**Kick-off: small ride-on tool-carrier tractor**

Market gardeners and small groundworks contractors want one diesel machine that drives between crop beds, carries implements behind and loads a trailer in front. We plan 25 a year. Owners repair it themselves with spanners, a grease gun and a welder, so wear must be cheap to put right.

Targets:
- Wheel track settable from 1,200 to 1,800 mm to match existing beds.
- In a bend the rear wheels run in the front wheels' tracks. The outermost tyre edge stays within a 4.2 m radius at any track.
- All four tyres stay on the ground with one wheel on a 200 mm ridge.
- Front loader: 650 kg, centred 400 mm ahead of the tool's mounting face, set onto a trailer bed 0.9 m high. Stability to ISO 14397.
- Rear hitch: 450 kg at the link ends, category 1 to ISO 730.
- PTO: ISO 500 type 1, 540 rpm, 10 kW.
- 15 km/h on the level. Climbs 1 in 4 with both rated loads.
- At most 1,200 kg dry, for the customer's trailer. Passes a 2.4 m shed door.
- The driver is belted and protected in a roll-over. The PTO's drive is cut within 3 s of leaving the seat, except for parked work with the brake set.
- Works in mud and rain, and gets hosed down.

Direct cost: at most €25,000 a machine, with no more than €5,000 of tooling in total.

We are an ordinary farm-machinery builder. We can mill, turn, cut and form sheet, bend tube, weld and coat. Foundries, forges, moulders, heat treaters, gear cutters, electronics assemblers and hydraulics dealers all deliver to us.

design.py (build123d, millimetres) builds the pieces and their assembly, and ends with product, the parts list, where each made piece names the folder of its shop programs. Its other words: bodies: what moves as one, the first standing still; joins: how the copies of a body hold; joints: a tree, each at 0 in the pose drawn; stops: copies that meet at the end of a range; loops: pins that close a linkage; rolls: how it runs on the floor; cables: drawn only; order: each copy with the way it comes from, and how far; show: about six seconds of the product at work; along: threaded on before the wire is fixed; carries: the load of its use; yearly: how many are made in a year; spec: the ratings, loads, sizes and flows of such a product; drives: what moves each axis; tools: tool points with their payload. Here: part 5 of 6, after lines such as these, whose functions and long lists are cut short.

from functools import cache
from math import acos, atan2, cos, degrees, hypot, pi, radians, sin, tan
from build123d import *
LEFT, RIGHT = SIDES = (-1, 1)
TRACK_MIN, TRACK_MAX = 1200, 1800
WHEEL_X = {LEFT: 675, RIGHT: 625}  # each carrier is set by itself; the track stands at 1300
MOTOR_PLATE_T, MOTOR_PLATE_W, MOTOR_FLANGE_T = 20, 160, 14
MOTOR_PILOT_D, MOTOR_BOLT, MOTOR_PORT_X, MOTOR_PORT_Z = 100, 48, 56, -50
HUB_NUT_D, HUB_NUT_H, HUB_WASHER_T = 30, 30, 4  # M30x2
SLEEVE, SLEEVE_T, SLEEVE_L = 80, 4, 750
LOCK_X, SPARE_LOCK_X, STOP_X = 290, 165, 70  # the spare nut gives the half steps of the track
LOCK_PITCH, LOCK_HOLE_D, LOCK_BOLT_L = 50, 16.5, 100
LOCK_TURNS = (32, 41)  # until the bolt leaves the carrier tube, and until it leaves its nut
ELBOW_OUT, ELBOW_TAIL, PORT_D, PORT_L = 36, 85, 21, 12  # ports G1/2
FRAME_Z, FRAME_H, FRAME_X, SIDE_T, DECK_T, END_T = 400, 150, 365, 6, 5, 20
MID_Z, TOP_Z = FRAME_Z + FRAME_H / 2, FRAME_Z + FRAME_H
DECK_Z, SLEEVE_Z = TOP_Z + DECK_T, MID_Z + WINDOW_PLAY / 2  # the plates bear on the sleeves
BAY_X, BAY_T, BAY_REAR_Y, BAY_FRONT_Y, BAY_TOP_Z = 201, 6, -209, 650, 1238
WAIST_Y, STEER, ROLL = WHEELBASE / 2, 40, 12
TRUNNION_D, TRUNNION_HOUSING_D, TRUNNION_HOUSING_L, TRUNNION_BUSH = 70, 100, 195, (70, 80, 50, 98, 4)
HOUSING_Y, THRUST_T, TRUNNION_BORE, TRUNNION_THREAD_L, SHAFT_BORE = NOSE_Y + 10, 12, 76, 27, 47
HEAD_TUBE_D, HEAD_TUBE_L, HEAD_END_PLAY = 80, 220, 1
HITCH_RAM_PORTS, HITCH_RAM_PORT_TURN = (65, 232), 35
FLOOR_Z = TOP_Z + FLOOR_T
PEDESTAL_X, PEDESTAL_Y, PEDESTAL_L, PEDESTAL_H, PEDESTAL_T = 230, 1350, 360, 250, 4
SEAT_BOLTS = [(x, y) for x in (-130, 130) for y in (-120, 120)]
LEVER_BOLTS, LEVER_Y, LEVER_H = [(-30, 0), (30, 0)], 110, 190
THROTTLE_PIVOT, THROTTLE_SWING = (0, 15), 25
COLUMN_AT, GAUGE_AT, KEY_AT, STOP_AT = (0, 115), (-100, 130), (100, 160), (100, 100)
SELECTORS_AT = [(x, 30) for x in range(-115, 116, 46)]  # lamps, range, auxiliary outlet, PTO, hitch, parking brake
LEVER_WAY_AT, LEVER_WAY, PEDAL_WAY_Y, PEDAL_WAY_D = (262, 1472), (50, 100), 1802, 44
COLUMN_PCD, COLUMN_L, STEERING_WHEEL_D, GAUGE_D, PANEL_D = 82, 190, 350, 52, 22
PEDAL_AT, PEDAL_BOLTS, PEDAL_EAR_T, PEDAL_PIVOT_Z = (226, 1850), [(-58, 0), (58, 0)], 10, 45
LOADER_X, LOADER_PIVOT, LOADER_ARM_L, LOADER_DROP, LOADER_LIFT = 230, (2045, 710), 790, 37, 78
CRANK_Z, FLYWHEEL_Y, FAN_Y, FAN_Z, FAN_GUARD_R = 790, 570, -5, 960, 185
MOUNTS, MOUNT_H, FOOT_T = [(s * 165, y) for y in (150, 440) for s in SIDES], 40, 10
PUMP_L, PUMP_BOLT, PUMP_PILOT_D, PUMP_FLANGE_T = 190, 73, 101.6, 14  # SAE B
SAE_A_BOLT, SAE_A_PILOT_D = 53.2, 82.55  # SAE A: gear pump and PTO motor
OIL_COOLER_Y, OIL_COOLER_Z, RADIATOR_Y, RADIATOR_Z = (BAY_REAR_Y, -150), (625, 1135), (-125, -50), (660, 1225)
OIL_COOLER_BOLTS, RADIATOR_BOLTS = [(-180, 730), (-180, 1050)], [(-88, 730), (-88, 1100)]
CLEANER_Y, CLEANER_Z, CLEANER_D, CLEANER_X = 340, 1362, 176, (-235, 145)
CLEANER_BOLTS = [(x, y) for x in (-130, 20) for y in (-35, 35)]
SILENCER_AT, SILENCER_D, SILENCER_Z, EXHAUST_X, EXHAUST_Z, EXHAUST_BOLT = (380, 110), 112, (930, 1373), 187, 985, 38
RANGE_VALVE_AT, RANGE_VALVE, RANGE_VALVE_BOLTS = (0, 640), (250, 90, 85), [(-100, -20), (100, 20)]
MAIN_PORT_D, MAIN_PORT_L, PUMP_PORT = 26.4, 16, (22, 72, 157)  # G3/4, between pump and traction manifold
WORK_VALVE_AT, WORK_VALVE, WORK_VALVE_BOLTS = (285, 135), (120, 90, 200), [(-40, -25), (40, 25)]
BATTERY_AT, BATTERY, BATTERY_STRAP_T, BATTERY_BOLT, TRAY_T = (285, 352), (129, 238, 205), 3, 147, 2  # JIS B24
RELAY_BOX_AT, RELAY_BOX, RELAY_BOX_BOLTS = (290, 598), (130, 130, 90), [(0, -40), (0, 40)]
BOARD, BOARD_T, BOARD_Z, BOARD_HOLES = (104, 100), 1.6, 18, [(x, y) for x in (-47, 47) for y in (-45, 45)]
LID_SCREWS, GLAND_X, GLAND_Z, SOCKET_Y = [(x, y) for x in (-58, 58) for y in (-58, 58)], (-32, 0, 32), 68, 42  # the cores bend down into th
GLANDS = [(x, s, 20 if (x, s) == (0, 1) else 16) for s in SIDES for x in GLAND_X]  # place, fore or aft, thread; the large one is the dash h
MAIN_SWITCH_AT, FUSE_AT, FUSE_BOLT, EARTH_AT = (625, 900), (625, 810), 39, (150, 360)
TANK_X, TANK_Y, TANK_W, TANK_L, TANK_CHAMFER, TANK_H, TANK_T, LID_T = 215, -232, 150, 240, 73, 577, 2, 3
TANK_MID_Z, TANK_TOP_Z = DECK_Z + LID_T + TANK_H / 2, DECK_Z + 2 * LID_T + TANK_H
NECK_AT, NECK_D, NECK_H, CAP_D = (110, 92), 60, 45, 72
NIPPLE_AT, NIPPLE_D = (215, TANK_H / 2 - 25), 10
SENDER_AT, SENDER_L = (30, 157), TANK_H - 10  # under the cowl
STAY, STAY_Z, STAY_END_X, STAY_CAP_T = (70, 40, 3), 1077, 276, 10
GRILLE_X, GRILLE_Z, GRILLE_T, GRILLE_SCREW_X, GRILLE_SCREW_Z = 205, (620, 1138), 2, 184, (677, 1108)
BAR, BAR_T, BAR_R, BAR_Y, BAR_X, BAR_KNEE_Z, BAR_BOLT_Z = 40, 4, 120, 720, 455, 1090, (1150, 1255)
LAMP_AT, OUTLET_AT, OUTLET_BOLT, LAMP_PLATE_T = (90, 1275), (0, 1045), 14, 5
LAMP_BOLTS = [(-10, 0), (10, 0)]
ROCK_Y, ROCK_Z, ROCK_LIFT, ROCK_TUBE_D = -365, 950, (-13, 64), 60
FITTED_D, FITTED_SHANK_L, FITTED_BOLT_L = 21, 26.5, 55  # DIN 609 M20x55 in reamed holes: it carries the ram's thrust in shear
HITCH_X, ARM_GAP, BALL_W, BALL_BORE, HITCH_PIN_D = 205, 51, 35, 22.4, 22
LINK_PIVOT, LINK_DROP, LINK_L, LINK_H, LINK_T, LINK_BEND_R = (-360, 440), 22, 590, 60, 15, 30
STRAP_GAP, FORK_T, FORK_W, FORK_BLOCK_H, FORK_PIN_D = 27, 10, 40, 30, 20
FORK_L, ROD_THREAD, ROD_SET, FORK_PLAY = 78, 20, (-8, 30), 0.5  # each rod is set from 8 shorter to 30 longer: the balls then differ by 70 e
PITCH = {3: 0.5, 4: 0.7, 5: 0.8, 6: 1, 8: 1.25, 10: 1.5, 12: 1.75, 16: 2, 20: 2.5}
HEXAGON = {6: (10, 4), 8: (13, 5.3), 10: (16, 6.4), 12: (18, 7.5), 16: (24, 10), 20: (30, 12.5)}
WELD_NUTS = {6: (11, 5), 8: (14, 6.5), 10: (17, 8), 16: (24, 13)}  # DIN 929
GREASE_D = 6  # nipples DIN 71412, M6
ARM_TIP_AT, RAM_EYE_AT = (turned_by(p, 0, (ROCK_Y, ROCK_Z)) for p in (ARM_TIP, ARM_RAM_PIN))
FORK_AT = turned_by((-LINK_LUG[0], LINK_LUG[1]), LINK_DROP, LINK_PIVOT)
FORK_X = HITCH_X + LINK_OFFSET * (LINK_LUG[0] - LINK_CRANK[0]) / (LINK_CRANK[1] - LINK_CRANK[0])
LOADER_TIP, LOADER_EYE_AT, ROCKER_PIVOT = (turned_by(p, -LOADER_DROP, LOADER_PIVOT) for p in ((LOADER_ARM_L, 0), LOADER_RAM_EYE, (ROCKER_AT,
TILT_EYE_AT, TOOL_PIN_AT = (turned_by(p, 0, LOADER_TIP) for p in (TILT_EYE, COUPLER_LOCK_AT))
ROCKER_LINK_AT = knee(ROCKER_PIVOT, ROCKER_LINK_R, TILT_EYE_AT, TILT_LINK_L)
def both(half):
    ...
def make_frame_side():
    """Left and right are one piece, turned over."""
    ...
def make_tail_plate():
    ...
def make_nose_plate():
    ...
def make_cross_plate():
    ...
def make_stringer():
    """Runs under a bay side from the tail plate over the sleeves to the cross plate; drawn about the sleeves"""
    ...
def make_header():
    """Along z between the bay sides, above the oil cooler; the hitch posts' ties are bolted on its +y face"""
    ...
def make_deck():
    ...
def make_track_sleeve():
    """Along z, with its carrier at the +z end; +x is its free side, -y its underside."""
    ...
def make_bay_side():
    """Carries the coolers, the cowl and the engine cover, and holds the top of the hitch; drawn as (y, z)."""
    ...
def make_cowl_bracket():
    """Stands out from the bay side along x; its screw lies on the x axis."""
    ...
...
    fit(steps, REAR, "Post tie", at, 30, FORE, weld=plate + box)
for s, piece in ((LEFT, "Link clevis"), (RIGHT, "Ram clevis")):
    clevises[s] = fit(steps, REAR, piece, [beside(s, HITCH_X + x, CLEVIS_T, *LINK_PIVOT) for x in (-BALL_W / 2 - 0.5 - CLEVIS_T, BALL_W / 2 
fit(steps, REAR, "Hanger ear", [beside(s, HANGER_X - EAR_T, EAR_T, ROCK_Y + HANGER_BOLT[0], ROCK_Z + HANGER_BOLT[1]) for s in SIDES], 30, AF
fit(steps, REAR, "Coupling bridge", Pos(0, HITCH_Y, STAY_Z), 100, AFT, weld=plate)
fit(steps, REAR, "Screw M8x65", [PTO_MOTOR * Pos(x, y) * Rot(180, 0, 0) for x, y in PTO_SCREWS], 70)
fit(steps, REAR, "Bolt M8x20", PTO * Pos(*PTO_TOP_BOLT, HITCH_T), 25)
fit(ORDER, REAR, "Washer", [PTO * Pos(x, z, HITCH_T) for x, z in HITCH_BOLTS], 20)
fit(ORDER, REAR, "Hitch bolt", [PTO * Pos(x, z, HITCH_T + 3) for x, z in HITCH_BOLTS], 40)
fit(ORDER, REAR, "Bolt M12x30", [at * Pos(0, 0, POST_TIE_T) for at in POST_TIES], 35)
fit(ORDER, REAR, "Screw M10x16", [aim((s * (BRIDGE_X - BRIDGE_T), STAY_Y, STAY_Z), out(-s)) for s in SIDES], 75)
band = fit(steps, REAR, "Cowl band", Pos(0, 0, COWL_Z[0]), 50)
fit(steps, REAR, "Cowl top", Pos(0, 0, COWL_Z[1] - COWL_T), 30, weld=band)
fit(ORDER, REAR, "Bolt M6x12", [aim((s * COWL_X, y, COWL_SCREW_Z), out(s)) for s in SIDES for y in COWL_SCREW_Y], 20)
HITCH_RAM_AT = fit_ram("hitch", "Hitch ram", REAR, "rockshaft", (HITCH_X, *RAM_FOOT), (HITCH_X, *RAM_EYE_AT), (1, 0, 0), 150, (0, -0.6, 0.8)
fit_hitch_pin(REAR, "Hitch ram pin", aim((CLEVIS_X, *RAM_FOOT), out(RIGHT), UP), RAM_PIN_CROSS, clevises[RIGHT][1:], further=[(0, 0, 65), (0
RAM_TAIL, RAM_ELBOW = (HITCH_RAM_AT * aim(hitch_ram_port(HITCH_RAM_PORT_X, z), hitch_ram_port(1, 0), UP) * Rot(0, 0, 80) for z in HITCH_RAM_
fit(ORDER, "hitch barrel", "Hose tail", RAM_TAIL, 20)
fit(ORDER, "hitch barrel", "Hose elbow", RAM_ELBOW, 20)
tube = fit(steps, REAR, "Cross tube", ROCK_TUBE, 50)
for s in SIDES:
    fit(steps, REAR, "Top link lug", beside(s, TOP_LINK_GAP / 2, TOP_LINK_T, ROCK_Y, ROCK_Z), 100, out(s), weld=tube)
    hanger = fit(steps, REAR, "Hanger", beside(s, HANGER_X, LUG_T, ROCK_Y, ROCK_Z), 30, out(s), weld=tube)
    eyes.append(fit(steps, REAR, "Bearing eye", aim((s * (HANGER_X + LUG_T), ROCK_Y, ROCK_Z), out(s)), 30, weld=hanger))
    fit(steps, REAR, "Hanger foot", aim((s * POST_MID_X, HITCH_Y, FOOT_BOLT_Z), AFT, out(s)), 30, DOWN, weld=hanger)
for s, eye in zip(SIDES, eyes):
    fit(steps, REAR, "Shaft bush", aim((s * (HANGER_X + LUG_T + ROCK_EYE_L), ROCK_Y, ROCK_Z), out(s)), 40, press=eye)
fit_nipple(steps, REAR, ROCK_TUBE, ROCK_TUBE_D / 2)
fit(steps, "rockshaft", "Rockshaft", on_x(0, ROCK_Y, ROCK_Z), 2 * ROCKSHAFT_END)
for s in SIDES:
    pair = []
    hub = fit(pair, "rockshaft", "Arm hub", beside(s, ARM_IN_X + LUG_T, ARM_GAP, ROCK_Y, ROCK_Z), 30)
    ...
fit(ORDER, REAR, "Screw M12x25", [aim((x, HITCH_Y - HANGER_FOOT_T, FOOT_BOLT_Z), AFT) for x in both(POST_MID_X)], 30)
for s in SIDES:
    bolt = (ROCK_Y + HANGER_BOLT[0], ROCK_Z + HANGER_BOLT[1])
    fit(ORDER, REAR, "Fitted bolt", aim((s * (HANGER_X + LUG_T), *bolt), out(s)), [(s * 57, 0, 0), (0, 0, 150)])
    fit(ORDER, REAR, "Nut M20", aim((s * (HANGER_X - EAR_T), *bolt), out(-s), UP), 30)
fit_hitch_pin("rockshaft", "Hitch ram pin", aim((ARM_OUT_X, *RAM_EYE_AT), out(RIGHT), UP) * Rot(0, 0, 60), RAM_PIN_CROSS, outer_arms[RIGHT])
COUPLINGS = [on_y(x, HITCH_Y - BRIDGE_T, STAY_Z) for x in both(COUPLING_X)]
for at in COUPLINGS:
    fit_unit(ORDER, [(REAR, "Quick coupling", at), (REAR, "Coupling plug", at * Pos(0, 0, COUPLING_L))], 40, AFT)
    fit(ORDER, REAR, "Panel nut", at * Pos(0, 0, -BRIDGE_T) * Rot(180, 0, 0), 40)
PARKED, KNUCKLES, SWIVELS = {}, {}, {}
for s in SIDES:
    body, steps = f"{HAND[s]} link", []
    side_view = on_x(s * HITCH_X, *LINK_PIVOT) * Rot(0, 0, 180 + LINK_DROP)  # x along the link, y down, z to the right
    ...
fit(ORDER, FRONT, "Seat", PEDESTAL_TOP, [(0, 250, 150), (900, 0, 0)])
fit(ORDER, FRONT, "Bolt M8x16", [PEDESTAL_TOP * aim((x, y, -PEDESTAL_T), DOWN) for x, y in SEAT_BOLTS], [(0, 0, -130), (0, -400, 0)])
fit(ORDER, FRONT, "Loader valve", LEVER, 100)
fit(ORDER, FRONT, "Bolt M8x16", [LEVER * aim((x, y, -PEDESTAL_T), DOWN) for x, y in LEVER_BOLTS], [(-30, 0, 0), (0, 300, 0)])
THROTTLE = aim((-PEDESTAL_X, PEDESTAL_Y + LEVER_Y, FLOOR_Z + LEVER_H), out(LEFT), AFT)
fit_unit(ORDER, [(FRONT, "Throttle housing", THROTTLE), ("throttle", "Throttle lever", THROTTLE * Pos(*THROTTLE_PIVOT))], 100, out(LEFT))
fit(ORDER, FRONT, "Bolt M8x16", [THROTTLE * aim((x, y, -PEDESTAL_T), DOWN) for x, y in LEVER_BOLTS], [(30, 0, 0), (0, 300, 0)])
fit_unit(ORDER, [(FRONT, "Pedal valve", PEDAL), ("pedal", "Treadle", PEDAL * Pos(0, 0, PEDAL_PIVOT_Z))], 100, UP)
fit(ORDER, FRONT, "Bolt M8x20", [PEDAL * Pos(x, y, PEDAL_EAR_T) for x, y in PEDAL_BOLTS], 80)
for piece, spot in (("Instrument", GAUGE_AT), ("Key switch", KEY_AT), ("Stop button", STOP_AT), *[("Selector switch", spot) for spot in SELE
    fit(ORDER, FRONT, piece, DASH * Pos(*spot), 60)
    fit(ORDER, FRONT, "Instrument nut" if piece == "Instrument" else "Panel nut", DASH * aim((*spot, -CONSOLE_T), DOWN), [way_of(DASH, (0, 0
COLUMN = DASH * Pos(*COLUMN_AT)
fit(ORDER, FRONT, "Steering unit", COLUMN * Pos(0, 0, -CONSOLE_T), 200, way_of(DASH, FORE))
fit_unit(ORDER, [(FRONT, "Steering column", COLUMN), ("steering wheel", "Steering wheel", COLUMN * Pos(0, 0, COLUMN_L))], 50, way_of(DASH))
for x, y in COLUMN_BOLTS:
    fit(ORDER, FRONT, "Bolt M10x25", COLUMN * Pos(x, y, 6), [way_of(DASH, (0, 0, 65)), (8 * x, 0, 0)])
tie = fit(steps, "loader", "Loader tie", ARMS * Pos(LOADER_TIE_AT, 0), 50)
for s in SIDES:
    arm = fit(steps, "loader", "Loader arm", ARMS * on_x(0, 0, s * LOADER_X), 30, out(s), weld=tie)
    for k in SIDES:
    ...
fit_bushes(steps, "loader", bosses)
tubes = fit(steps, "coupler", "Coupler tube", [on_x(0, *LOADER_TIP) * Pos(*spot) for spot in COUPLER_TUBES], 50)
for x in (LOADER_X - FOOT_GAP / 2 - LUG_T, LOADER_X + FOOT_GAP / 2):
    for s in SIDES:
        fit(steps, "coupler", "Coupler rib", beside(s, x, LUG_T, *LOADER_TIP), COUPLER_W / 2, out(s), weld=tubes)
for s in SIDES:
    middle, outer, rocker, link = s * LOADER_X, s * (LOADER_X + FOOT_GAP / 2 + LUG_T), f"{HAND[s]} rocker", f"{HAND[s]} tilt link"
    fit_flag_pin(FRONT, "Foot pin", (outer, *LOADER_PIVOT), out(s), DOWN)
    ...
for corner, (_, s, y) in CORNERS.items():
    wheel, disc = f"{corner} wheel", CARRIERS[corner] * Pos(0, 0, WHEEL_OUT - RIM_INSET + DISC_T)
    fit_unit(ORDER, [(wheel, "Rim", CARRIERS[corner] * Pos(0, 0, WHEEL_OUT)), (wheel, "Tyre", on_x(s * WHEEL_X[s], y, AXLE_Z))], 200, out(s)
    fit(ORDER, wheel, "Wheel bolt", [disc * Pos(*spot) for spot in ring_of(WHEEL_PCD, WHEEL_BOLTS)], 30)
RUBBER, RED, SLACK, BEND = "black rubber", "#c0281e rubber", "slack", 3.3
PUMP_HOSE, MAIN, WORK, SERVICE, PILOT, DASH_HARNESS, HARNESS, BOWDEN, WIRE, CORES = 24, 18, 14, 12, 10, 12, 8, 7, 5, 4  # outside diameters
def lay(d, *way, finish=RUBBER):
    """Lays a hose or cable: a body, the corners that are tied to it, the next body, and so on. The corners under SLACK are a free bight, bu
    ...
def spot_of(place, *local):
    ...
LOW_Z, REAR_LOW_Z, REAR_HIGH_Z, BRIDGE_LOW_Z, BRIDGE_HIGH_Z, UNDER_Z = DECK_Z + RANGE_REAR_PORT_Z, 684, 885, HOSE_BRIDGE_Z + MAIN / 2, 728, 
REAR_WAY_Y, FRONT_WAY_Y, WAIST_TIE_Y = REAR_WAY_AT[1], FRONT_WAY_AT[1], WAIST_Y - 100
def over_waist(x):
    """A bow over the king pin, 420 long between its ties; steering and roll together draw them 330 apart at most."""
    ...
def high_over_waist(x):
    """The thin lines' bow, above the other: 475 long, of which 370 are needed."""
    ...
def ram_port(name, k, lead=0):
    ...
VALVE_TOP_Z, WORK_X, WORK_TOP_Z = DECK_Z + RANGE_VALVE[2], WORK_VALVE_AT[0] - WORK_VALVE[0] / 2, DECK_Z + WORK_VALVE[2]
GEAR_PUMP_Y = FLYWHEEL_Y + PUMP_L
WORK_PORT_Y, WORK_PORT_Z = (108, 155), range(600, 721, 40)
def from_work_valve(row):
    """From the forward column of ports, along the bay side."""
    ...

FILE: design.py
for s, way in ((LEFT, (*from_work_valve(3), (150, 751, 705), (-BAR_X, 751, 705))), (RIGHT, (*from_work_valve(1), (170, 790, 690), (BAR_X, 773, 690)))):
    lay(MAIN, *way, spot_of(OUTLETS[s], 0, -215, 28))
for x, z in ((17, WORK_PORT_Z[1]), (-17, WORK_PORT_Z[2])):
    port = spot_of(PTO_MOTOR, x, 45, PTO_PORT_Z)
    lay(MAIN, REAR, port, (x, port.Y, 590), (x, -60, 640), (x, 20 - x, 640), (150, WORK_PORT_Y[0], z), (WORK_X, WORK_PORT_Y[0], z))
lay(MAIN, REAR, (245, 108, WORK_TOP_Z), (245, 108, 930), (182, 10, 930), (180, -20, 639), (140, -90, 639), (140, OIL_COOLER_Y[1] + 18, 639))
FILTER_PORT = spot_of(FILTER, 0, -50, 25)
lay(MAIN, REAR, (-140, OIL_COOLER_Y[1] + 18, 639), (-140, 10, 639), (-195, 50, 720), (-195, 50, 890), (FILTER_PORT.X, 50, 985), (FILTER_PORT.X, 50, FILTER_PORT.Z), FILTER_PORT)
for coupling, x, z, way in zip(COUPLINGS, (78, 98), (WORK_PORT_Z[0], WORK_PORT_Z[3]), (((78, 20, 600), (175, WORK_PORT_Y[0], 600)), ((98, -10, 605), (178, 60, 640), (178, 80, 720)))):
    back = spot_of(coupling, 0, 0, -30)
    lay(WORK, REAR, back, (back.X, -224, STAY_Z), (x, -224, 850), (x, -224, 591), *way, (WORK_X, WORK_PORT_Y[0], z))
PLUGS = [coupling * Pos(0, 0, COUPLING_L) for coupling in COUPLINGS]
TAILS = [[spot_of(plug, Vector(PLUG_PATH[2]) + (Vector(PLUG_PATH[2]) - Vector(PLUG_PATH[1])) * k) for k in (0, 0.4)] for plug in PLUGS]
WRAP = [Vector(p) for p in ((84, -496, 942), (47, -483, 904), (-1, -472, 843), (-19, -445, 745), (-2, -436, 630), (36, -437, 584), (76, -428, 590))]  # a spiral wrap holds the two together
TWIST = list(zip(WRAP[1:], ((-3, 6, 3), (-6, 5, 0), (-7, -1, 0), (-4, -6, -1), (0, -7, 0), (2, -7, 0))))  # inside it they make half a turn round each other
lay(WORK, REAR, *TAILS[0], (92, -494, 968), *[p + aside for p, aside in TWIST], "hitch barrel", *[spot_of(RAM_TAIL, 0, 0, HOSE_TAIL_L + lead) for lead in (25, 0)])
lay(WORK, REAR, *TAILS[1], (112, -506, 958), *[p - aside for p, aside in TWIST], "hitch barrel", *[spot_of(RAM_ELBOW, 0, ELBOW_TAIL + lead, ELBOW_OUT) for lead in (95, 0)])
lay(2 * WORK + 3, REAR, *WRAP, finish="black plastic")


# Second pump section: steering unit, loader valve, and back to the work manifold
def to_steering_unit(lane, x, row):
    """Under the floor to a front hose way, and up behind the apron to the upper (0) or lower (1) row of ports."""
    y, z = FRONT_WAY_Y + 28 * row - 12, STEERING_PORT_Z[row]
    return (lane, 1790, UNDER_Z), (lane, y, UNDER_Z), (lane, y, 640), (x, y + 26, 840), spot_of(COLUMN, x, STEERING_PORT_Y - 58, z), spot_of(COLUMN, x, STEERING_PORT_Y, z)


def from_loader_valve(column, row, z):
    """From a port under the valve, down through the floor."""
    return FRONT, (250 + 42 * column, 1422 + 38 * row, FLOOR_Z + LEVER_H - 30), (250 + 42 * column, 1422 + 38 * row, 670), *[(250 + 24 * column, 1436 + 34 * row, at) for at in (600, z)]


lay(WORK, REAR, (0, GEAR_PUMP_Y + 42, CRANK_Z + 38), (0, GEAR_PUMP_Y + 42, REAR_HIGH_Z), *high_over_waist(0), (0, 1250, BRIDGE_HIGH_Z), (-122, 1400, 735), (-122, REAR_WAY_Y, 735),
    (-122, REAR_WAY_Y, UNDER_Z), *to_steering_unit(-105, -60, 0))
lay(WORK, *from_loader_valve(0, 0, 498), (250, 1560, 498), (105, 1700, 498), *to_steering_unit(105, 60, 0))
lay(SERVICE, FRONT, (185, 1466, 640), (150, 1506, 615), (146, 1506, UNDER_Z), (146, 1600, UNDER_Z), (88, 1700, UNDER_Z), *to_steering_unit(88, 20, 0))  # the unit's return
lay(WORK, *from_work_valve(2), (140, 765, REAR_LOW_Z), (64, WAIST_TIE_Y - 20, REAR_LOW_Z), *over_waist(64), (64, 1160, BRIDGE_LOW_Z),
    (144, 1380, BRIDGE_LOW_Z), (144, 1460, BRIDGE_LOW_Z), (175, 1460, 640), (250, 1460, 640), (250, 1460, FLOOR_Z + LEVER_H - 30))
for s in SIDES:
    for k, x, lane, to in ((0, 245, 57, 20), (1, 262, 72, 60)):  # the unit's port block joins each ram's foot to the other's rod side
        name = f"{HAND[s]} steering"
        port = ram_port(name, k)
        lay(SERVICE, f"{name} barrel", port, (s * x, port.Y, MID_Z), FRONT, (s * x, 1540 + 20 * k, MID_Z), (s * lane, 1690 + 20 * k, MID_Z), *to_steering_unit(s * lane, s * to, 1))
# Loader: each line runs to the right ram, and a branch crosses in front of the axle to the left one
for k, (column, row, z, lane) in enumerate(((1, 1, 516, 207), (1, 2, UNDER_Z, 253))):
    y = 2002 + 14 * k
    for s, way in ((RIGHT, (*from_loader_valve(column, row, z), (274, 1600, z), (lane, 1720, UNDER_Z), (lane, y, UNDER_Z))), (LEFT, (FRONT, (lane, y, 384), (-lane, y, 384)))):
        name = f"{HAND[s]} loader"
        clip = [spot_of(RAMS[name]["place"], s * (lane - LOADER_X), WORK_RAM_PORT_Y + 60, 130)] * k
        lay(SERVICE, *way, SLACK, (s * lane, y, 255), (s * lane, y + 85, 255), f"{name} barrel", *clip, ram_port(name, k, 60), ram_port(name, k))
for k, (column, row, z, lane) in enumerate(((1, 0, 498, 166), (0, 2, UNDER_Z, 181))):
    y, cross = 1998 + 20 * k, 600 + 20 * k
    for s, way in ((RIGHT, (*from_loader_valve(column, row, z), (250 + 24 * column, 1580, z), (lane, 1700, z), (lane, 1780, UNDER_Z), (lane, y, UNDER_Z))), (LEFT, (FRONT, (lane, y, cross), (-lane, y, cross)))):
        name = f"{HAND[s]} tilt"
        x, up, along = TILT_PORTS[(k + (s > 0)) % 2]
        lay(SERVICE, *way, (s * lane, y, 700), SLACK, spot_of(RAMS[name]["place"], x, up, 45 * k - 115), f"{name} barrel", spot_of(RAMS[name]["place"], x, up, along))

# Coolant and fuel
(TOP_X, TOP_HOSE_Z), (BOTTOM_X, BOTTOM_HOSE_Z) = RADIATOR_PORTS
lay(34, REAR, (TOP_X, RADIATOR_Y[1] + 15, TOP_HOSE_Z), (TOP_X, 30, TOP_HOSE_Z))
lay(28, REAR, (BOTTOM_X, RADIATOR_Y[1] + 15, BOTTOM_HOSE_Z), (BOTTOM_X, 52, BOTTOM_HOSE_Z), (BOTTOM_X, 52, FAN_Z), (47, 52, FAN_Z))
FUEL_X, FUEL_Y, (FUEL_LOW_Z, FUEL_HIGH_Z) = TANK_X - 25, TANK_Y + NIPPLE_AT[0], [TANK_MID_Z + z for z in both(NIPPLE_AT[1])]
lay(SERVICE, REAR, (-FUEL_X, FUEL_Y, FUEL_LOW_Z), (FUEL_X, FUEL_Y, FUEL_LOW_Z))
lay(PILOT, REAR, (-175, FUEL_Y, FUEL_LOW_Z + 6), (-175, FUEL_Y, 660), (-175, 150, 700), (-145, 230, 790), (-145, 230, 840))
lay(PILOT, REAR, (-145, 230, 960), (-145, 230, 1000), (-180, 190, 1090), (-150, 60, FUEL_HIGH_Z), (-150, FUEL_Y, FUEL_HIGH_Z), (-FUEL_X, FUEL_Y, FUEL_HIGH_Z))
lay(PILOT, REAR, (FUEL_X, FUEL_Y, FUEL_HIGH_Z), (150, FUEL_Y, FUEL_HIGH_Z), (150, 40, 1200), (-150, 40, 1200), (-150, 40, FUEL_HIGH_Z + 5))

# Electrics: 12 V, minus on the engine block and the frame
PLUS, MINUS = (Vector(BATTERY_AT[0] + x, BATTERY_AT[1] + y, DECK_Z + TRAY_T + BATTERY[2] + 20) for x, y in reversed(BATTERY_POSTS))
SWITCH_X, (SWITCH_Y, SWITCH_Z), STARTER = BAY_X - 22, MAIN_SWITCH_AT, Vector(-160, 450, CRANK_Z + 11)
lay(PILOT, REAR, PLUS, (PLUS.X, PLUS.Y, SWITCH_Z), (SWITCH_X, 555, SWITCH_Z), (SWITCH_X, SWITCH_Y - PANEL_D / 2, SWITCH_Z), finish=RED)
lay(PILOT, REAR, (SWITCH_X, SWITCH_Y, SWITCH_Z + PANEL_D / 2), (SWITCH_X, SWITCH_Y, 1000), (-180, 580, 1000), (STARTER.X, STARTER.Y, 940), STARTER, finish=RED)
lay(PILOT, REAR, MINUS, (MINUS.X, MINUS.Y, 825), (230, 345, 810), (125, 345, 810))
lay(PILOT, REAR, (125, 400, 740), (165, 400, 740), (150, 370, 680), (*EARTH_AT, 610), (*EARTH_AT, DECK_Z + HEXAGON[8][1]))
lay(HARNESS, REAR, (-140, 170, 1005), (-140, 195, 1005), (-178, 260, 1000), (-178, 420, 900), STARTER + (0, -25, 45), STARTER + (0, -25, 0), finish=RED)
lay(WIRE, REAR, STARTER + (14, -12, 0), (-146, 438, 950), (-130, 438, 950), finish=RED)  # to the glow timer
for x, s, _ in GLANDS:  # in the relay box, from each gland down into its plug
    lay(CORES, REAR, *[spot_of(BOX, x, s * y, z) for y, z in ((RELAY_BOX[1] / 2 - 8, GLAND_Z), (SOCKET_Y, GLAND_Z), (SOCKET_Y, BOARD_Z + BOARD_T + 13))])


def from_board(s, k, up_z, lead=117):
    """Through a gland of the relay box, fore or aft, and up."""
    return REAR, *[spot_of(BOX, GLAND_X[k], s * y, z) for y, z in ((RELAY_BOX[1] / 2 - 8, GLAND_Z), (lead, GLAND_Z), (lead, up_z - DECK_Z))]


def jumper(body, start, end, lift):
    lay(WIRE, body, start, Vector(start) + lift, Vector(end) + lift, end)


FUSE_OUT, FUSE_IN = (spot_of(FUSE, 0, y, 19) for y in both(FUSE_L / 2))
lay(WIRE, REAR, (SWITCH_X, SWITCH_Y, SWITCH_Z - PANEL_D / 2), (SWITCH_X, SWITCH_Y, 866), (SWITCH_X, 580, 866), (FUSE_IN.X, 580, 866), (FUSE_IN.X, FUSE_IN.Y, 866), FUSE_IN, finish=RED)
lay(HARNESS, *from_board(-1, 0, 700), FUSE_OUT - (0, 0, 60), FUSE_OUT)
lay(HARNESS, *from_board(-1, 1, 860), (150, 590, 980), (-150, 590, 980), (-145, 460, 975), (-145, 425, 920), (-135, 385, 920))
lay(WIRE, REAR, (-140, 360, 900), (-140, 360, CRANK_Z + 11))
lay(WIRE, REAR, (-155, 360, 920), (-172, 360, 920), (-172, 300, 1130), (-178, 100, 1150), (-112, 100, 1150))
SENDERS = [(x, TANK_Y + SENDER_AT[1], TANK_TOP_Z + WELD_NUTS[16][1] + 20) for x in both(TANK_X + SENDER_AT[0])]
lay(WIRE, REAR, SENDERS[0], (*SENDERS[0][:2], 1255), (-178, 20, 1255), (-178, 100, 1150))
lay(WIRE, REAR, SENDERS[1], (*SENDERS[1][:2], 1270), (0, -10, 1270), (-178, 20, 1255))
COILS = [Vector(WORK_VALVE_AT[0] + x, WORK_VALVE_AT[1] + y, WORK_TOP_Z + 60) for x, y in WORK_COILS]
lay(HARNESS, *from_board(-1, 2, 805), (355, 400, 805), (355, 220, 870), COILS[1] + (0, 0, 60), COILS[1])
for k in (0, 2, 3):
    jumper(REAR, COILS[1], COILS[k], (0, 0, 26))
COILS = [Vector(RANGE_VALVE_AT[0] + x, RANGE_VALVE_AT[1] + y, VALVE_TOP_Z + 60) for x, y in RANGE_COILS]
lay(HARNESS, *from_board(1, 0, 760), (240, 680, 830), (150, 690, 830), (120, 640, 780), COILS[1] + (0, 0, 50), COILS[1])
jumper(REAR, COILS[1] - (0, 18, 35), COILS[0] - (0, 18, 35), (0, -22, 0))
LAMP_TEE = (290, LAMP_FACE_Y + 5, 880)
for s, way in ((RIGHT, (*from_board(1, 2, 720), LAMP_TEE)), (LEFT, (REAR, LAMP_TEE, (200, LAMP_FACE_Y + 15, 950), (-320, LAMP_FACE_Y + 15, 950)))):
    lamp = Vector(s * (BAR_X + LAMP_AT[0]), LAMP_FACE_Y + 38, LAMP_AT[1] - 42)
    lay(HARNESS, *way, (s * (BAR_X - 50), LAMP_FACE_Y + 5, BAR_KNEE_Z + 15), lamp - (0, 0, 70), lamp)
BEHIND_DASH = [spot_of(DASH, *spot, -40) for spot in (KEY_AT, STOP_AT, *reversed(SELECTORS_AT))] + [spot_of(DASH, *GAUGE_AT, -50)]
DASH_DOWN = Vector(way_of(DASH, DOWN))
lay(DASH_HARNESS, *from_board(1, 1, 760, 165), (130, 810, REAR_HIGH_Z), (50, WAIST_TIE_Y - 30, REAR_HIGH_Z), *high_over_waist(50), (50, 1160, BRIDGE_HIGH_Z), (146, 1400, 760),
    (146, REAR_WAY_Y - 10, 760), (146, REAR_WAY_Y - 10, 514), (122, 1700, 514), (122, 1790, UNDER_Z), (122, FRONT_WAY_Y, UNDER_Z), (122, FRONT_WAY_Y, 640), (122, 2020, 950),
    BEHIND_DASH[0] + DASH_DOWN * 70, BEHIND_DASH[0])
for start, end in zip(BEHIND_DASH, BEHIND_DASH[1:]):
    jumper(FRONT, start, end, DASH_DOWN * 24)
lay(WIRE, FRONT, (0, PEDESTAL_Y, FLOOR_Z + PEDESTAL_H), (0, PEDESTAL_Y, 778), (156, REAR_WAY_Y - 20, 778), (156, REAR_WAY_Y - 20, 514), (132, 1700, 514), (132, 1790, UNDER_Z),
    (132, FRONT_WAY_Y, UNDER_Z), (132, FRONT_WAY_Y, 640), (132, 2000, 950), BEHIND_DASH[1] + DASH_DOWN * 60, BEHIND_DASH[1])  # seat switch, beside the harness
lay(WIRE, FRONT, (PEDAL_AT[0], PEDAL_WAY_Y - 16, FLOOR_Z), (PEDAL_AT[0], PEDAL_WAY_Y - 16, 505), (200, 1750, 484), (130, 1750, 484), (122, 1720, 512))  # neutral switch, into the harness

# Lanyards of the implement's linchpins
for s, at in PARKED.items():
    edge = LINCH_HEAD - LINK_T / 2
    lay(3, f"{HAND[s]} link", *[spot_of(at, *p) for p in ((20, 0, 4), (24, 0, 48), (edge, s * 20, 54), (edge, s * 20, LINK_H / 2))], finish="zinc steel")


# ---------------------------------------------------------------- what is made, and what is bought

S235, S355, S460, DC01, C45, CRMO, BRONZE = "mild steel S235", "structural steel S355", "structural steel S460", "steel DC01", "steel C45", "alloy steel 42CrMo4", "phosphor bronze"
DARK, LIGHT, BLACK, ZINC, YELLOW_ZINC, BRIGHT = "#39405a paint", "#d9dade paint", "#1b1b22 paint", "zinc steel", "yellow zinc steel", "steel"

MADE = {
    (S355, DARK): ["Tail plate", "Nose plate", "Cross plate", "Stringer", "Bay side", "Header", "Track sleeve", "Trunnion housing", "Roll peg", "Yoke plate", "Yoke ear",
                   "Yoke lug", "Spine", "Head tube", "Head cheek", "Waist lock lug", "Anchor lug", "Axle cheek", "Tower", "Tower back", "Floor bearer", "Pedestal rib",
                   "Guard tie", "Seat guard", "Hitch plate", "Post pad", "Post box", "Post tie", "Link clevis", "Ram clevis", "Hanger ear", "Cross tube", "Top link lug",
                   "Hanger", "Bearing eye", "Hanger foot", "Lift arm", "Arm hub", "Loader tie", "Loader arm", "Lift lug", "Loader boss", "Rocker plate", "Rocker stay",
                   "Tilt link", "Coupler tube", "Coupler rib", "Deck", "Steering stop block", "Steering stop lug", "Sleeve collar"],
    (S235, DARK): ["Frame side", "Cowl bracket", "Floor", "Hose bridge", "Seat pedestal", "Console side", "Dash", "Coupling bridge", "Battery tray", "PTO shield"],
    (CRMO, DARK): ["Trunnion"],
    (DC01, DARK): ["Cowl band", "Cowl top", "Engine cover", "Grille"],
    (S235, LIGHT): ["Tank inner shell", "Tank outer shell", "Tank floor", "Tank lid", "Tank strap", "Tank stay", "Stay cap", "Stay end", "Oil tank floor",
                    "Oil tank shell", "Oil tank baffle", "Oil tank lid", "Filter pad"],
    (S355, LIGHT): ["Roll bar foot", "Roll bar leg", "Roll bar cleat", "Roll bar hoop", "Crush sleeve"],
    (S235, BLACK): ["Lamp plate", "Battery strap"],
    (S355, BLACK): ["Lower link", "Link lug", "PTO housing", "PTO cover"],
    (S460, ZINC): ["Carrier tube"],
    (S355, ZINC): ["Motor plate", "Motor box", "Keeper", "Thrust plate", "End washer", "Upper strap", "Knuckle tongue", "Knuckle strap", "Lower strap",
                   "Fork block", "Swivel block", "Swivel washer", "Pin flag"],
    (S355, BRIGHT): ["Bearing spacer"],
    (C45, ZINC): ["Wheel hub", "Lift rod", "Levelling rod", "Fork pin"],
    (CRMO, ZINC): ["Foot pin", "Eye pin"],
    (CRMO, YELLOW_ZINC): ["Hitch pin", "Hitch ram pin", "Lock pin"],
    (CRMO, BRIGHT): ["King pin", "Rockshaft", "PTO stub"],
    (BRONZE, "bronze"): ["Trunnion bush", "Shaft bush", "Loader bush"],
    ("FR4", "green plastic"): ["Interlock board"],
}


def thread(male, d, at, way, length, pitch=None):
    return {"male": male, "d": d, "pitch": pitch or PITCH[d], "from": list(at), "to": list(Vector(at) + Vector(way) * length)}


def tapped(d, spots, way, depth, z=0, pitch=None):
    return [thread(False, d, (*spot, z)[:3], way, depth, pitch) for spot in spots]


def bought(name, finish, grams, threads=(), **more):
    return {"bought": name, "finish": finish, "grams": grams, **({"threads": list(threads)} if threads else {}), **more}


def cooler_threads(bolts, y0, z0):
    return [t for s in SIDES for t in tapped(8, [(s * BAY_X, y - y0, z - z0) for y, z in bolts], out(-s), 15)]


G_HALF = 1.814  # pitch of G1/2 and G3/4
PORT_THREAD = [thread(True, PORT_D, (0, 0, 0), DOWN, PORT_L, G_HALF)]
MAIN_THREAD = [thread(True, MAIN_PORT_D, (0, 0, 0), DOWN, MAIN_PORT_L, G_HALF)]
PANEL_THREAD = [thread(True, PANEL_D, (0, 0, 0), DOWN, 30, 1.5)]
WHEEL = "wheel with lug tyre 26x12.00-12, 8 ply, load index 116, on rim 10.50x12"
WHEEL_MOTOR = "hydraulic orbital wheel motor 250 cc with 45 mm taper shaft, tapered roller bearings, high-pressure shaft seal and spring-applied parking brake"
PTO_MOTOR_NAME = "hydraulic orbital motor 100 cc, SAE A, 25 mm keyed shaft"
ENGINE = "four-cylinder turbo diesel engine 1.5 l 33 kW with fan, 12 V starter, 60 A alternator, fuel solenoid, glow plugs with timer, and senders"
WORK_RAM_NAME, TILT_RAM_NAME, HITCH_RAM_NAME = (f"double-acting hydraulic cylinder {bore}/{rod} x {stroke}" for bore, rod, _, stroke, *_ in RAM_SIZES.values())
BALL_END, BEARING = "weld-on lower link ball end, category 1", "ball bearing 6008-2RS 40x68x15"
COLUMN_NAME, PEDAL_NAME = "steering column with 350 mm wheel", "hydraulic rocker pedal valve, spring centred, with neutral switch"
THROTTLE_NAME = "hand throttle with friction hold and Bowden cable"
BOX_NAME, COUPLING_NAME = "IP65 enclosure 130 x 130 x 94 with brass inserts", "bulkhead quick coupling 1/2 inch ISO 7241-A with its plug and swept hose tail"

BOUGHT = {
    "Tyre": bought(WHEEL, "#2e2b30 rubber", 17000, material="rubber NR"),
    "Rim": bought(WHEEL, "#b8bec8 paint", 7500),
    "Wheel motor": bought(WHEEL_MOTOR, BLACK, 12500, tapped(12, MOTOR_BOLTS, DOWN, MOTOR_FLANGE_T, -MOTOR_PLATE_T)
                          + [thread(False, PORT_D, (s * MOTOR_PORT_X, 0, MOTOR_PORT_Z), out(-s), PORT_L + 3, G_HALF) for s in SIDES]),
    "Motor shaft": bought(WHEEL_MOTOR, BRIGHT, 2100, [thread(True, HUB_NUT_D, (0, 0, MOTOR_SHAFT_END), DOWN, MOTOR_SHAFT_END - MOTOR_CONE_END, 2)]),
    "Hub nut": bought("lock nut DIN 985 M30x2", ZINC, 210, [thread(False, HUB_NUT_D, (0, 0, 0), UP, HUB_NUT_H, 2)]),
    "Hub washer": bought("washer ISO 7089, 31 x 56 x 4", ZINC, 53),
    "Hose elbow": bought("swivel hose elbow G1/2", ZINC, 220, PORT_THREAD),
    "Hose tail": bought("straight hose tail G1/2", ZINC, 120, PORT_THREAD),
    "Main elbow": bought("swivel hose elbow G3/4", ZINC, 380, MAIN_THREAD),
    "Main tail": bought("straight hose tail G3/4", ZINC, 200, MAIN_THREAD),
    "Work ram barrel": bought(WORK_RAM_NAME, BLACK, 3600),
    "Work ram rod": bought(WORK_RAM_NAME, "chrome", 2000),
    "Tilt ram barrel": bought(TILT_RAM_NAME, BLACK, 4700),
    "Tilt ram rod": bought(TILT_RAM_NAME, "chrome", 2400),
    "Hitch ram barrel": bought(HITCH_RAM_NAME, BLACK, 3900,
                               [thread(False, PORT_D, hitch_ram_port(HITCH_RAM_PORT_X, z), hitch_ram_port(-1, 0), PORT_L + 2, G_HALF) for z in HITCH_RAM_PORTS]),
    "Hitch ram rod": bought(HITCH_RAM_NAME, "blackened steel", 2500),
    "Ball end": bought(BALL_END, BLACK, 620, material=S355),
    "Hitch ball": bought(BALL_END, ZINC, 200),
    "Linchpin": bought("linchpin clip DIN 11023 8x42", ZINC, 30),
    "Implement linchpin": bought("linchpin clip DIN 11023 8x42 with lanyard", ZINC, 40),
    "PTO motor": bought(PTO_MOTOR_NAME, BLACK, 5600),
    "PTO motor shaft": bought(PTO_MOTOR_NAME, BRIGHT, 400),
    "Bearing outer ring": bought(BEARING, BRIGHT, 110),
    "Bearing inner ring": bought(BEARING, BRIGHT, 80),
    "Shaft seal": bought("radial shaft seal DIN 3760 40x52x7", "black rubber", 12, material="rubber NBR"),
    "Engine": bought(ENGINE, "#5a6470 paint", 122000, tapped(12, [(x, FLYWHEEL_Y, z) for x, z in ENGINE_BOLTS], AFT, 25)
                     + tapped(8, [(EXHAUST_X, SILENCER_AT[1] + y, EXHAUST_Z - CRANK_Z) for y in both(EXHAUST_BOLT)], out(LEFT), 20)),
    "Fan": bought(ENGINE, "white plastic", 600),
    "Engine mount": bought("rubber-metal engine mount 50x40 M10", "black rubber", 190, [thread(True, 10, (0, 0, 0), DOWN, 20), thread(True, 10, (0, 0, MOUNT_H), UP, 25)]),
    "Drive pump": bought("variable axial piston pump 32 cc with charge pump and relief valves, SAE B", BLACK, 22000, tapped(10, [(0, y) for y in both(SAE_A_BOLT)], DOWN, 22, PUMP_L)
                         + tapped(MAIN_PORT_D, PUMP_PORTS, AFT, MAIN_PORT_L + 2, pitch=G_HALF)),
    "Gear pump": bought("tandem gear pump 22 + 8 cc, SAE A, with a common inlet tail 45", "aluminium", 5400),
    "Radiator": bought("engine radiator 400 x 565", "aluminium", 7500, cooler_threads(RADIATOR_BOLTS, RADIATOR_Y[0], RADIATOR_Z[0])),
    "Oil cooler": bought("hydraulic oil cooler 400 x 510", "#eef0f6 paint", 8500, cooler_threads(OIL_COOLER_BOLTS, OIL_COOLER_Y[0], OIL_COOLER_Z[0])
                         + tapped(8, [(x, 0, z + GRILLE_Z[0] - OIL_COOLER_Z[0]) for x, z in GRILLE_SCREWS], FORE, 16)),
    "Air cleaner": bought("dry air cleaner, 7 inch, with mounting bands", "#1b1b22 plastic", 2600, tapped(8, CLEANER_BOLTS, UP, 18, COVER_TOP_Z - CLEANER_Z)),
    "Intake hose": bought("intake hose, 180 degree elbow, bore 60", "black rubber", 850, material="rubber EPDM"),
    "Hose clip": bought("worm-drive hose clip 70-90", "stainless steel", 35),
    "Silencer": bought("exhaust silencer 112 x 440 with flanged inlet", "#2c2a38 paint", 4500),
    "Rain cap": bought("clamp-on exhaust rain cap 40", ZINC, 150),
    "Range valve": bought("traction manifold with 12 V 18 W range and brake solenoid valves", "aluminium", 6500, tapped(8, RANGE_VALVE_BOLTS, UP, 18)
                          + [thread(False, d, at, -Vector(way), length + 2, G_HALF) for at, way, d, length in RANGE_PORTS]),
    "Work valve": bought("work manifold with priority, relief and PTO overrun valves, 12 V 18 W solenoid valves for hitch lift, hitch float (poppet), PTO and outlet",
                         "aluminium", 7800, tapped(8, WORK_VALVE_BOLTS, UP, 18)),
    "Loader valve": bought("two-spool loader valve with joystick, relief and load-holding valves", BLACK, 5500, tapped(8, LEVER_BOLTS, UP, 18)),
    "Return filter": bought("tank-top return filter 10 micron with its flange seal", "aluminium", 900),
    "Filler neck": bought("weld-on filler neck M60x2", LIGHT, 240, [thread(True, NECK_D, (0, 0, NECK_H), DOWN, CAP_THREAD_L, 2)], material=S235),
    "Filler cap": bought("vented filler cap M60x2 with its gasket", "chrome", 120, [thread(False, NECK_D, (0, 0, 0), DOWN, CAP_THREAD_L, 2)]),
    "Dipstick cap": bought("vented filler cap M60x2 with gasket and dipstick", "chrome", 140, [thread(False, NECK_D, (0, 0, 0), DOWN, CAP_THREAD_L, 2)]),
    "Fuel sender": bought("tube fuel level sender M16 with sealing washer", "aluminium", 150, [thread(True, 16, (0, 0, 0), DOWN, 14)]),
    "Fuel nipple": bought("weld-in hose tail 10", LIGHT, 15, material=S235),
    "Suction nipple": bought("weld-in elbow hose tail 45", LIGHT, 510, material=S235),
    "Drain boss": bought("weld-in drain boss with plug", LIGHT, 100, material=S235),
    "Battery": bought("starter battery 12 V 55 Ah 500 A, JIS B24", "black plastic", 13000),
    "Relay box": bought(BOX_NAME, "grey plastic", 300, tapped(4, LID_SCREWS, DOWN, 10, RELAY_BOX[2]) + tapped(3, BOARD_HOLES, DOWN, 10, BOARD_Z)
                        + tapped(6, RELAY_BOX_BOLTS, UP, 8.5)
                        + [thread(False, d, (x, s * RELAY_BOX[1] / 2, GLAND_Z), (0, -s, 0), 4, 1.5) for x, s, d in GLANDS]),
    "Relay box lid": bought("lid with gasket for the " + BOX_NAME, "grey plastic", 70),
    "Cable gland": bought("cable gland M16x1.5 for 8 mm", "black plastic", 8, [thread(True, 16, (0, 0, 0), DOWN, 8, 1.5)]),
    "Harness gland": bought("cable gland M20x1.5 for 12 mm", "black plastic", 12, [thread(True, 20, (0, 0, 0), DOWN, 8, 1.5)]),
    "Main switch": bought("battery main switch 12 V 150 A", "#c0281e plastic", 120, PANEL_THREAD),
    "Key switch": bought("ignition key switch 12 V 30 A", "black plastic", 80, PANEL_THREAD),
    "Selector switch": bought("selector switch 22 mm, 12 V 10 A", "black plastic", 50, PANEL_THREAD),
    "Stop button": bought("emergency stop button 22 mm, 12 V 10 A", "#c0281e plastic", 60, PANEL_THREAD),
    "Instrument": bought("instrument 52 mm 12 V: engine speed, hours, temperature, fuel, warning lamps", "black plastic", 150, [thread(True, GAUGE_D, (0, 0, 0), DOWN, 50, 1.5)]),
    "Instrument nut": bought("ring nut M52x1.5", "black plastic", 10, [thread(False, GAUGE_D, (0, 0, 0), UP, 8, 1.5)]),
    "Panel nut": bought("panel nut M22x1.5", ZINC, 12, [thread(False, PANEL_D, (0, 0, 0), UP, 6, 1.5)]),
    **{f"Weld nut M{d}": bought(f"weld nut DIN 929 M{d}", DARK, grams, [thread(False, d, (0, 0, 0), UP, WELD_NUTS[d][1])], material=S235)
       for d, grams in ((6, 3), (8, 6), (10, 10), (16, 30))},
    "Grease nipple": bought("grease nipple DIN 71412 M6", ZINC, 3, [thread(True, GREASE_D, (0, 0, 0), DOWN, GREASE_THREAD_L)]),
    "Hose grommet": bought("rubber grommet strip, cut for a hole 118 x 70", "black rubber", 14, material="rubber NBR"),
    "Lever grommet": bought("rubber grommet strip, cut for a hole 50 x 100", "black rubber", 11, material="rubber NBR"),
    "Feed fuse": bought("MIDI fuse holder 12 V with cover and 30 A fuse", "black plastic", 45),
    "Quick coupling": bought(COUPLING_NAME, ZINC, 330, PANEL_THREAD),
    "Coupling plug": bought(COUPLING_NAME, ZINC, 280),
    "Work lamp": bought("LED work lamp 12 V 24 W in a die-cast housing", BLACK, 550, tapped(6, LAMP_BOLTS, UP, 16)),
    **{name: bought(f"auxiliary {kind} block G1/2 with quick coupling ISO 7241-A", BLACK, 1550, tapped(6, [(-s * 14, y) for y in both(OUTLET_BOLT)], UP, 12)
                    + [thread(False, PORT_D, (0, -25, 28), FORE, PORT_L + 2, G_HALF)]) for name, kind, s in (("Outlet block", "pressure", LEFT), ("Return block", "return", RIGHT))},
    "Outlet fitting": bought("coupling with hose tail G1/2", ZINC, 600, PORT_THREAD),
    "Seat": bought("suspension seat with armrests, belt and seat switch", "black plastic", 19000, tapped(8, SEAT_BOLTS, UP, 18)),
    "Steering unit": bought("hydrostatic steering unit 160 cc with relief and shock valves, power-beyond port and a port block for two rams", BLACK, 5600, tapped(10, COLUMN_BOLTS, DOWN, 20)),
    "Steering column": bought(COLUMN_NAME, BLACK, 1100),
    "Steering wheel": bought(COLUMN_NAME, "black plastic", 1700),
    "Pedal valve": bought(PEDAL_NAME, "aluminium", 2200),
    "Treadle": bought(PEDAL_NAME, BLACK, 700),
    "Throttle housing": bought(THROTTLE_NAME, "aluminium", 450, tapped(8, LEVER_BOLTS, UP, 18)),
    "Throttle lever": bought(THROTTLE_NAME, BLACK, 250),
    "Hitch bolt": {"bought": "ISO4017 M16x35"},
    "Fitted bolt": bought("fitted bolt DIN 609 M20x55, 10.9", ZINC, 205, [thread(True, 20, (0, 0, -FITTED_BOLT_L), UP, FITTED_BOLT_L - FITTED_SHANK_L)]),
    "Lock bolt": {"bought": f"ISO4017 M16x{LOCK_BOLT_L}"},
    "Lock bolt nut": {"bought": "ISO4035 M16"},
    **{name: {"bought": "ISO4017 M16x25"} for name in ("Stop bolt", "Wheel bolt")},

    **{name: {"bought": f"{standard} {name.split()[1]}"} for kind, standard in (("Bolt M", "ISO4017"), ("Screw M", "ISO4762"), ("Nut M", "ISO7040"))
       for name in PLACES if name.startswith(kind)},
    "Board screw": {"bought": "ISO7045 M3x8"},
    "Lid screw": {"bought": "ISO7045 M4x12"},
    "Lock nut": {"bought": "ISO4035 M20"},
    "Washer": {"bought": "ISO7089 M16"},
}

PIECES = {name: {"folder": name.lower().replace(" ", "_"), "material": material, "finish": finish} for (material, finish), names in MADE.items() for name in names}
PIECES["Fork block"]["threads"] = [thread(False, ROD_THREAD, (0, 0, 0), UP, FORK_BLOCK_H)]
for name in ("Lift rod", "Levelling rod"):
    PIECES[name]["threads"] = [thread(True, ROD_THREAD, (0, 0, -ROD_END), UP, ROD_THREAD_L), thread(False, 12, (0, 0, SWIVEL_END), DOWN, SWIVEL_THREAD_L)]


# ---------------------------------------------------------------- axes

def hinge(name, on, moves, at, axis, span=None, **more):
    return {"name": name, "type": "hinge", "on": on, "moves": moves, "at": list(at), "axis": list(axis), **({"range": list(span)} if span else {}), **more}


def slide(name, on, moves, at, axis, span, **more):
    return {**hinge(name, on, moves, at, axis, span, **more), "type": "slide"}


JOINTS = [
    hinge("waist roll", REAR, "yoke", (0, HOUSING_Y - TRUNNION_HOUSING_L / 2, MID_Z), FORE, both(ROLL), holds_by="load"),  # free: the wheels hold it, and uneven ground moves it
    hinge("steering", "yoke", FRONT, (0, WAIST_Y, FRAME_Z + HEAD_TUBE_L / 2), UP, both(STEER)),
    hinge("hitch lift", REAR, "rockshaft", (0, ROCK_Y, ROCK_Z), out(LEFT), ROCK_LIFT),
    hinge("pto", REAR, "pto", PTO.position, FORE),
    hinge("loader lift", FRONT, "loader", (LOADER_X, *LOADER_PIVOT), out(RIGHT), (0, LOADER_LIFT)),
    hinge("loader tilt", "loader", "coupler", (LOADER_X, *LOADER_TIP), out(LEFT)),
    hinge("fan", REAR, "fan", (0, FAN_Y - 12, FAN_Z), FORE),
    hinge("steering wheel", FRONT, "steering wheel", (COLUMN * Pos(0, 0, COLUMN_L / 2)).position, way_of(DASH), holds_by="hand"),
    hinge("drive pedal", FRONT, "pedal", (*PEDAL_AT, FLOOR_Z + PEDAL_PIVOT_Z), out(LEFT), both(14), holds_by=["Pedal valve-1", "Treadle-1"]),
    hinge("throttle", FRONT, "throttle", spot_of(THROTTLE, *THROTTLE_PIVOT, 33), out(LEFT), both(THROTTLE_SWING), holds_by=["Throttle housing-1", "Throttle lever-1"]),
]
STOPS = [{"joint": "waist roll", "at": at, "between": ["Yoke plate-1", "Roll peg-1"]} for at in both(ROLL)]
STOPS += [{"joint": "steering", "at": at, "between": ["Steering stop lug-1", "Steering stop block-1"]} for at in both(STEER)]
LOOPS, DRIVES = [], []
for k, (corner, (frame, s, y)) in enumerate(CORNERS.items(), 1):
    span = [track / 2 - WHEEL_X[s] for track in (TRACK_MIN, TRACK_MAX)]
    undone, off = (360 * turns for turns in LOCK_TURNS)
    JOINTS += [hinge(f"{corner} lock", frame, f"{corner} lock", (s * LOCK_X, y + s * SLEEVE / 2, SLEEVE_Z - SLEEVE / 2 - 6), DOWN, (0, off), type="screw", pitch=PITCH[16], comes_out=True),
               slide(f"{corner} track", frame, f"{corner} carrier", (s * STOP_X, y + s * SLEEVE / 2, SLEEVE_Z), out(s), span,
                     holds_by=[f"Lock bolt-{k}", f"Carrier tube-{k}"], after={f"{corner} lock": undone}),
               hinge(f"{corner} wheel", f"{corner} carrier", f"{corner} wheel", (CARRIERS[corner] * Pos(0, 0, 30)).position, out(LEFT))]
    STOPS += [{"joint": f"{corner} track", "at": at, "between": [f"Carrier tube-{k}", f"Stop bolt-{k}"]} for at in span]
    # 250 cc at 200 bar, relief at 250 bar; 163 rpm is 20 km/h
    DRIVES.append({"joint": f"{corner} wheel", "by": [f"Wheel motor-{k}", f"Motor shaft-{k}"], "rated": 700, "peak": 870, "speed": 980, "brake": True})
for s in SIDES:
    link, fork, knuckle, rod = (f"{HAND[s]} {name}" for name in ("link", "upper fork", "knuckle", "lift rod"))
    JOINTS += [hinge(link, REAR, link, (s * HITCH_X, *LINK_PIVOT), out(LEFT)), hinge(fork, "rockshaft", fork, (s * HITCH_X, *ARM_TIP_AT), out(LEFT)),
               hinge(knuckle, fork, knuckle, KNUCKLES[s].position, way_of(KNUCKLES[s])), hinge(rod, knuckle, rod, SWIVELS[s].position, way_of(SWIVELS[s]))]
    LOOPS.append({"between": [rod, link], "at": [s * FORK_X, *FORK_AT], "axis": [1, 0, 0]})
for s in SIDES:
    rocker, link, pin = (f"{HAND[s]} {name}" for name in ("rocker", "tilt link", "tool pin"))
    JOINTS += [hinge(rocker, "loader", rocker, (s * LOADER_X, *ROCKER_PIVOT), out(LEFT)), hinge(link, rocker, link, (s * LOADER_X, *ROCKER_LINK_AT), out(LEFT)),
               hinge(pin, "coupler", pin, (s * LOADER_X, *TOOL_PIN_AT), out(LEFT), holds_by="hand")]  # free to turn; its linchpin keeps it in
    LOOPS.append({"between": [link, "coupler"], "at": [s * LOADER_X, *TILT_EYE_AT], "axis": [1, 0, 0]})
for name, ram in RAMS.items():
    stroke, closed = ram["sizes"][3:5]
    reach = Vector(ram["eye"]) - Vector(ram["foot"])
    JOINTS += [hinge(f"{name} ram swing", ram["on"], f"{name} barrel", ram["foot"], ram["pin"]),
               slide(f"{name} ram stroke", f"{name} barrel", f"{name} rod", (ram["place"] * Pos(0, 0, stroke + 95)).position, reach.normalized(),
                     (closed - reach.length, closed + stroke - reach.length))]
    LOOPS.append({"between": [f"{name} rod", ram["pushes"]], "at": list(ram["eye"]), "axis": list(ram["pin"])})
# Rams at 175 bar (hitch at 195, steering at 100), each on its shortest lever, less 8% for friction; the PTO motor's 100 cc at 160 bar. Throttles set the rams' speeds.
# The tilt rams pull 47 kN together, of which the rated load asks 31 at most.
DRIVES += [
    {"joint": "steering", "by": RAMS["left steering"]["copies"], "rated": 4100, "peak": 6000, "speed": 23},
    {"joint": "hitch lift", "by": RAMS["hitch"]["copies"], "rated": 3900, "peak": 4200, "speed": 28, "brake": True},
    {"joint": "loader lift", "by": RAMS["left loader"]["copies"], "rated": 8200, "peak": 9300, "speed": 15, "brake": True},
    {"joint": "left tilt ram stroke", "by": RAMS["left tilt"]["copies"], "rated": 47000, "peak": 54000, "speed": 90, "brake": True},
    {"joint": "pto", "by": ["PTO motor-1", "PTO motor shaft-1"], "rated": 220, "peak": 260, "speed": 3240},
    {"joint": "fan", "by": ["Engine-1", "Fan-1"], "rated": 4, "peak": 6, "speed": 18000},
]

if __name__ == "__main__":
    assembly = Compound(children=[
        *[at * make_deck() for at in PLACES["Deck"]],  # Deck
        *[at * make_weld_nut(8) for at in PLACES["Weld nut M8"]],  # Weld nut M8
        *[at * make_tail_plate() for at in PLACES["Tail plate"]],  # Tail plate
        *[at * make_nose_plate() for at in PLACES["Nose plate"]],  # Nose plate
        *[at * make_cross_plate() for at in PLACES["Cross plate"]],  # Cross plate
        *[at * make_frame_side() for at in PLACES["Frame side"]],  # Frame side
        *[at * make_weld_nut(10) for at in PLACES["Weld nut M10"]],  # Weld nut M10
        *[at * make_stringer() for at in PLACES["Stringer"]],  # Stringer
        *[at * make_track_sleeve() for at in PLACES["Track sleeve"]],  # Track sleeve
        *[at * make_weld_nut(16) for at in PLACES["Weld nut M16"]],  # Weld nut M16
        *[at * make_trunnion_housing() for at in PLACES["Trunnion housing"]],  # Trunnion housing
        *[at * make_roll_peg() for at in PLACES["Roll peg"]],  # Roll peg
        *[at * make_bay_side() for at in PLACES["Bay side"]],  # Bay side
        *[at * make_cowl_bracket() for at in PLACES["Cowl bracket"]],  # Cowl bracket
        *[at * make_weld_nut(6) for at in PLACES["Weld nut M6"]],  # Weld nut M6
        *[at * make_battery_tray() for at in PLACES["Battery tray"]],  # Battery tray
        *[at * make_trunnion_bush() for at in PLACES["Trunnion bush"]],  # Trunnion bush
        *[at * make_grease_nipple() for at in PLACES["Grease nipple"]],  # Grease nipple
        *[at * make_yoke_plate() for at in PLACES["Yoke plate"]],  # Yoke plate
        *[at * make_trunnion() for at in PLACES["Trunnion"]],  # Trunnion
        *[at * make_yoke_ear() for at in PLACES["Yoke ear"]],  # Yoke ear
        *[at * make_steering_stop_block() for at in PLACES["Steering stop block"]],  # Steering stop block
        *[at * make_yoke_lug() for at in PLACES["Yoke lug"]],  # Yoke lug
        *[at * make_thrust_plate() for at in PLACES["Thrust plate"]],  # Thrust plate
        *[at * make_cap_screw(12, 35) for at in PLACES["Screw M12x35"]],  # Screw M12x35
        *[at * make_spine() for at in PLACES["Spine"]],  # Spine
        *[at * make_head_tube() for at in PLACES["Head tube"]],  # Head tube
        *[at * make_head_cheek() for at in PLACES["Head cheek"]],  # Head cheek
        *[at * make_waist_lock_lug() for at in PLACES["Waist lock lug"]],  # Waist lock lug
        *[at * make_anchor_lug() for at in PLACES["Anchor lug"]],  # Anchor lug
        *[at * make_steering_stop_lug() for at in PLACES["Steering stop lug"]],  # Steering stop lug
        *[at * make_axle_cheek() for at in PLACES["Axle cheek"]],  # Axle cheek
        *[at * make_tower() for at in PLACES["Tower"]],  # Tower
        *[at * make_tower_back() for at in PLACES["Tower back"]],  # Tower back

        *[at * make_sleeve_collar() for at in PLACES["Sleeve collar"]],  # Sleeve collar
        *[at * make_floor_bearer() for at in PLACES["Floor bearer"]],  # Floor bearer
        *[at * make_floor() for at in PLACES["Floor"]],  # Floor
        *[at * make_hose_bridge() for at in PLACES["Hose bridge"]],  # Hose bridge
        *[at * make_pedestal_rib() for at in PLACES["Pedestal rib"]],  # Pedestal rib
        *[at * make_seat_pedestal() for at in PLACES["Seat pedestal"]],  # Seat pedestal
        *[at * make_guard_tie() for at in PLACES["Guard tie"]],  # Guard tie
        *[at * make_seat_guard() for at in PLACES["Seat guard"]],  # Seat guard
        *[at * make_console_side() for at in PLACES["Console side"]],  # Console side
        *[at * make_dash() for at in PLACES["Dash"]],  # Dash
        *[at * make_shaft_bush() for at in PLACES["Shaft bush"]],  # Shaft bush
        *[at * make_hose_grommet() for at in PLACES["Hose grommet"]],  # Hose grommet
        *[at * make_lever_grommet() for at in PLACES["Lever grommet"]],  # Lever grommet
        *[at * make_king_pin() for at in PLACES["King pin"]],  # King pin
        *[at * make_keeper() for at in PLACES["Keeper"]],  # Keeper
        *[at * make_lock_pin() for at in PLACES["Lock pin"]],  # Lock pin
        *[at * make_hex_bolt(10, 25) for at in PLACES["Bolt M10x25"]],  # Bolt M10x25
        *[at * make_work_ram_barrel() for at in PLACES["Work ram barrel"]],  # Work ram barrel
        *[at * make_work_ram_rod() for at in PLACES["Work ram rod"]],  # Work ram rod
        *[at * make_foot_pin() for at in PLACES["Foot pin"]],  # Foot pin
        *[at * make_pin_flag() for at in PLACES["Pin flag"]],  # Pin flag
        *[at * make_hex_bolt(8, 16) for at in PLACES["Bolt M8x16"]],  # Bolt M8x16
        *[at * make_eye_pin() for at in PLACES["Eye pin"]],  # Eye pin
        *[at * make_motor_plate() for at in PLACES["Motor plate"]],  # Motor plate
        *[at * make_motor_box() for at in PLACES["Motor box"]],  # Motor box
        *[at * make_carrier_tube() for at in PLACES["Carrier tube"]],  # Carrier tube
        *[at * make_wheel_motor() for at in PLACES["Wheel motor"]],  # Wheel motor
        *[at * make_motor_shaft() for at in PLACES["Motor shaft"]],  # Motor shaft
        *[at * make_hex_bolt(12, 35) for at in PLACES["Bolt M12x35"]],  # Bolt M12x35
        *[at * make_hose_elbow() for at in PLACES["Hose elbow"]],  # Hose elbow
        *[at * make_wheel_hub() for at in PLACES["Wheel hub"]],  # Wheel hub
        *[at * make_hub_washer() for at in PLACES["Hub washer"]],  # Hub washer
        *[at * make_lock_nut(HUB_NUT_D) for at in PLACES["Hub nut"]],  # Hub nut
        *[at * make_end_washer() for at in PLACES["End washer"]],  # End washer
        *[at * make_hex_bolt(12, 30) for at in PLACES["Bolt M12x30"]],  # Bolt M12x30
        *[at * make_hex_bolt(16, 25) for at in PLACES["Stop bolt"]],  # Stop bolt
        *[at * make_hex_bolt(16, 100) for at in PLACES["Lock bolt"]],  # Lock bolt
        *[at * make_thin_nut(16) for at in PLACES["Lock bolt nut"]],  # Lock bolt nut
        *[at * make_range_valve() for at in PLACES["Range valve"]],  # Range valve
        *[at * make_main_elbow() for at in PLACES["Main elbow"]],  # Main elbow
        *[at * make_main_tail() for at in PLACES["Main tail"]],  # Main tail
        *[at * make_hex_bolt(8, 20) for at in PLACES["Bolt M8x20"]],  # Bolt M8x20
        *[at * make_work_valve() for at in PLACES["Work valve"]],  # Work valve
        *[at * make_hex_bolt(8, 12) for at in PLACES["Bolt M8x12"]],  # Bolt M8x12
        *[at * make_engine_mount() for at in PLACES["Engine mount"]],  # Engine mount
        *[at * make_lock_nut(10) for at in PLACES["Nut M10"]],  # Nut M10
        *[at * make_engine() for at in PLACES["Engine"]],  # Engine
        *[at * make_fan() for at in PLACES["Fan"]],  # Fan
        *[at * make_drive_pump() for at in PLACES["Drive pump"]],  # Drive pump
        *[at * make_gear_pump() for at in PLACES["Gear pump"]],  # Gear pump
        *[at * make_hex_bolt(10, 30) for at in PLACES["Bolt M10x30"]],  # Bolt M10x30
        *[at * make_radiator() for at in PLACES["Radiator"]],  # Radiator
        *[at * make_oil_cooler() for at in PLACES["Oil cooler"]],  # Oil cooler
        *[at * make_header() for at in PLACES["Header"]],  # Header
        *[at * make_hex_bolt(12, 25) for at in PLACES["Bolt M12x25"]],  # Bolt M12x25
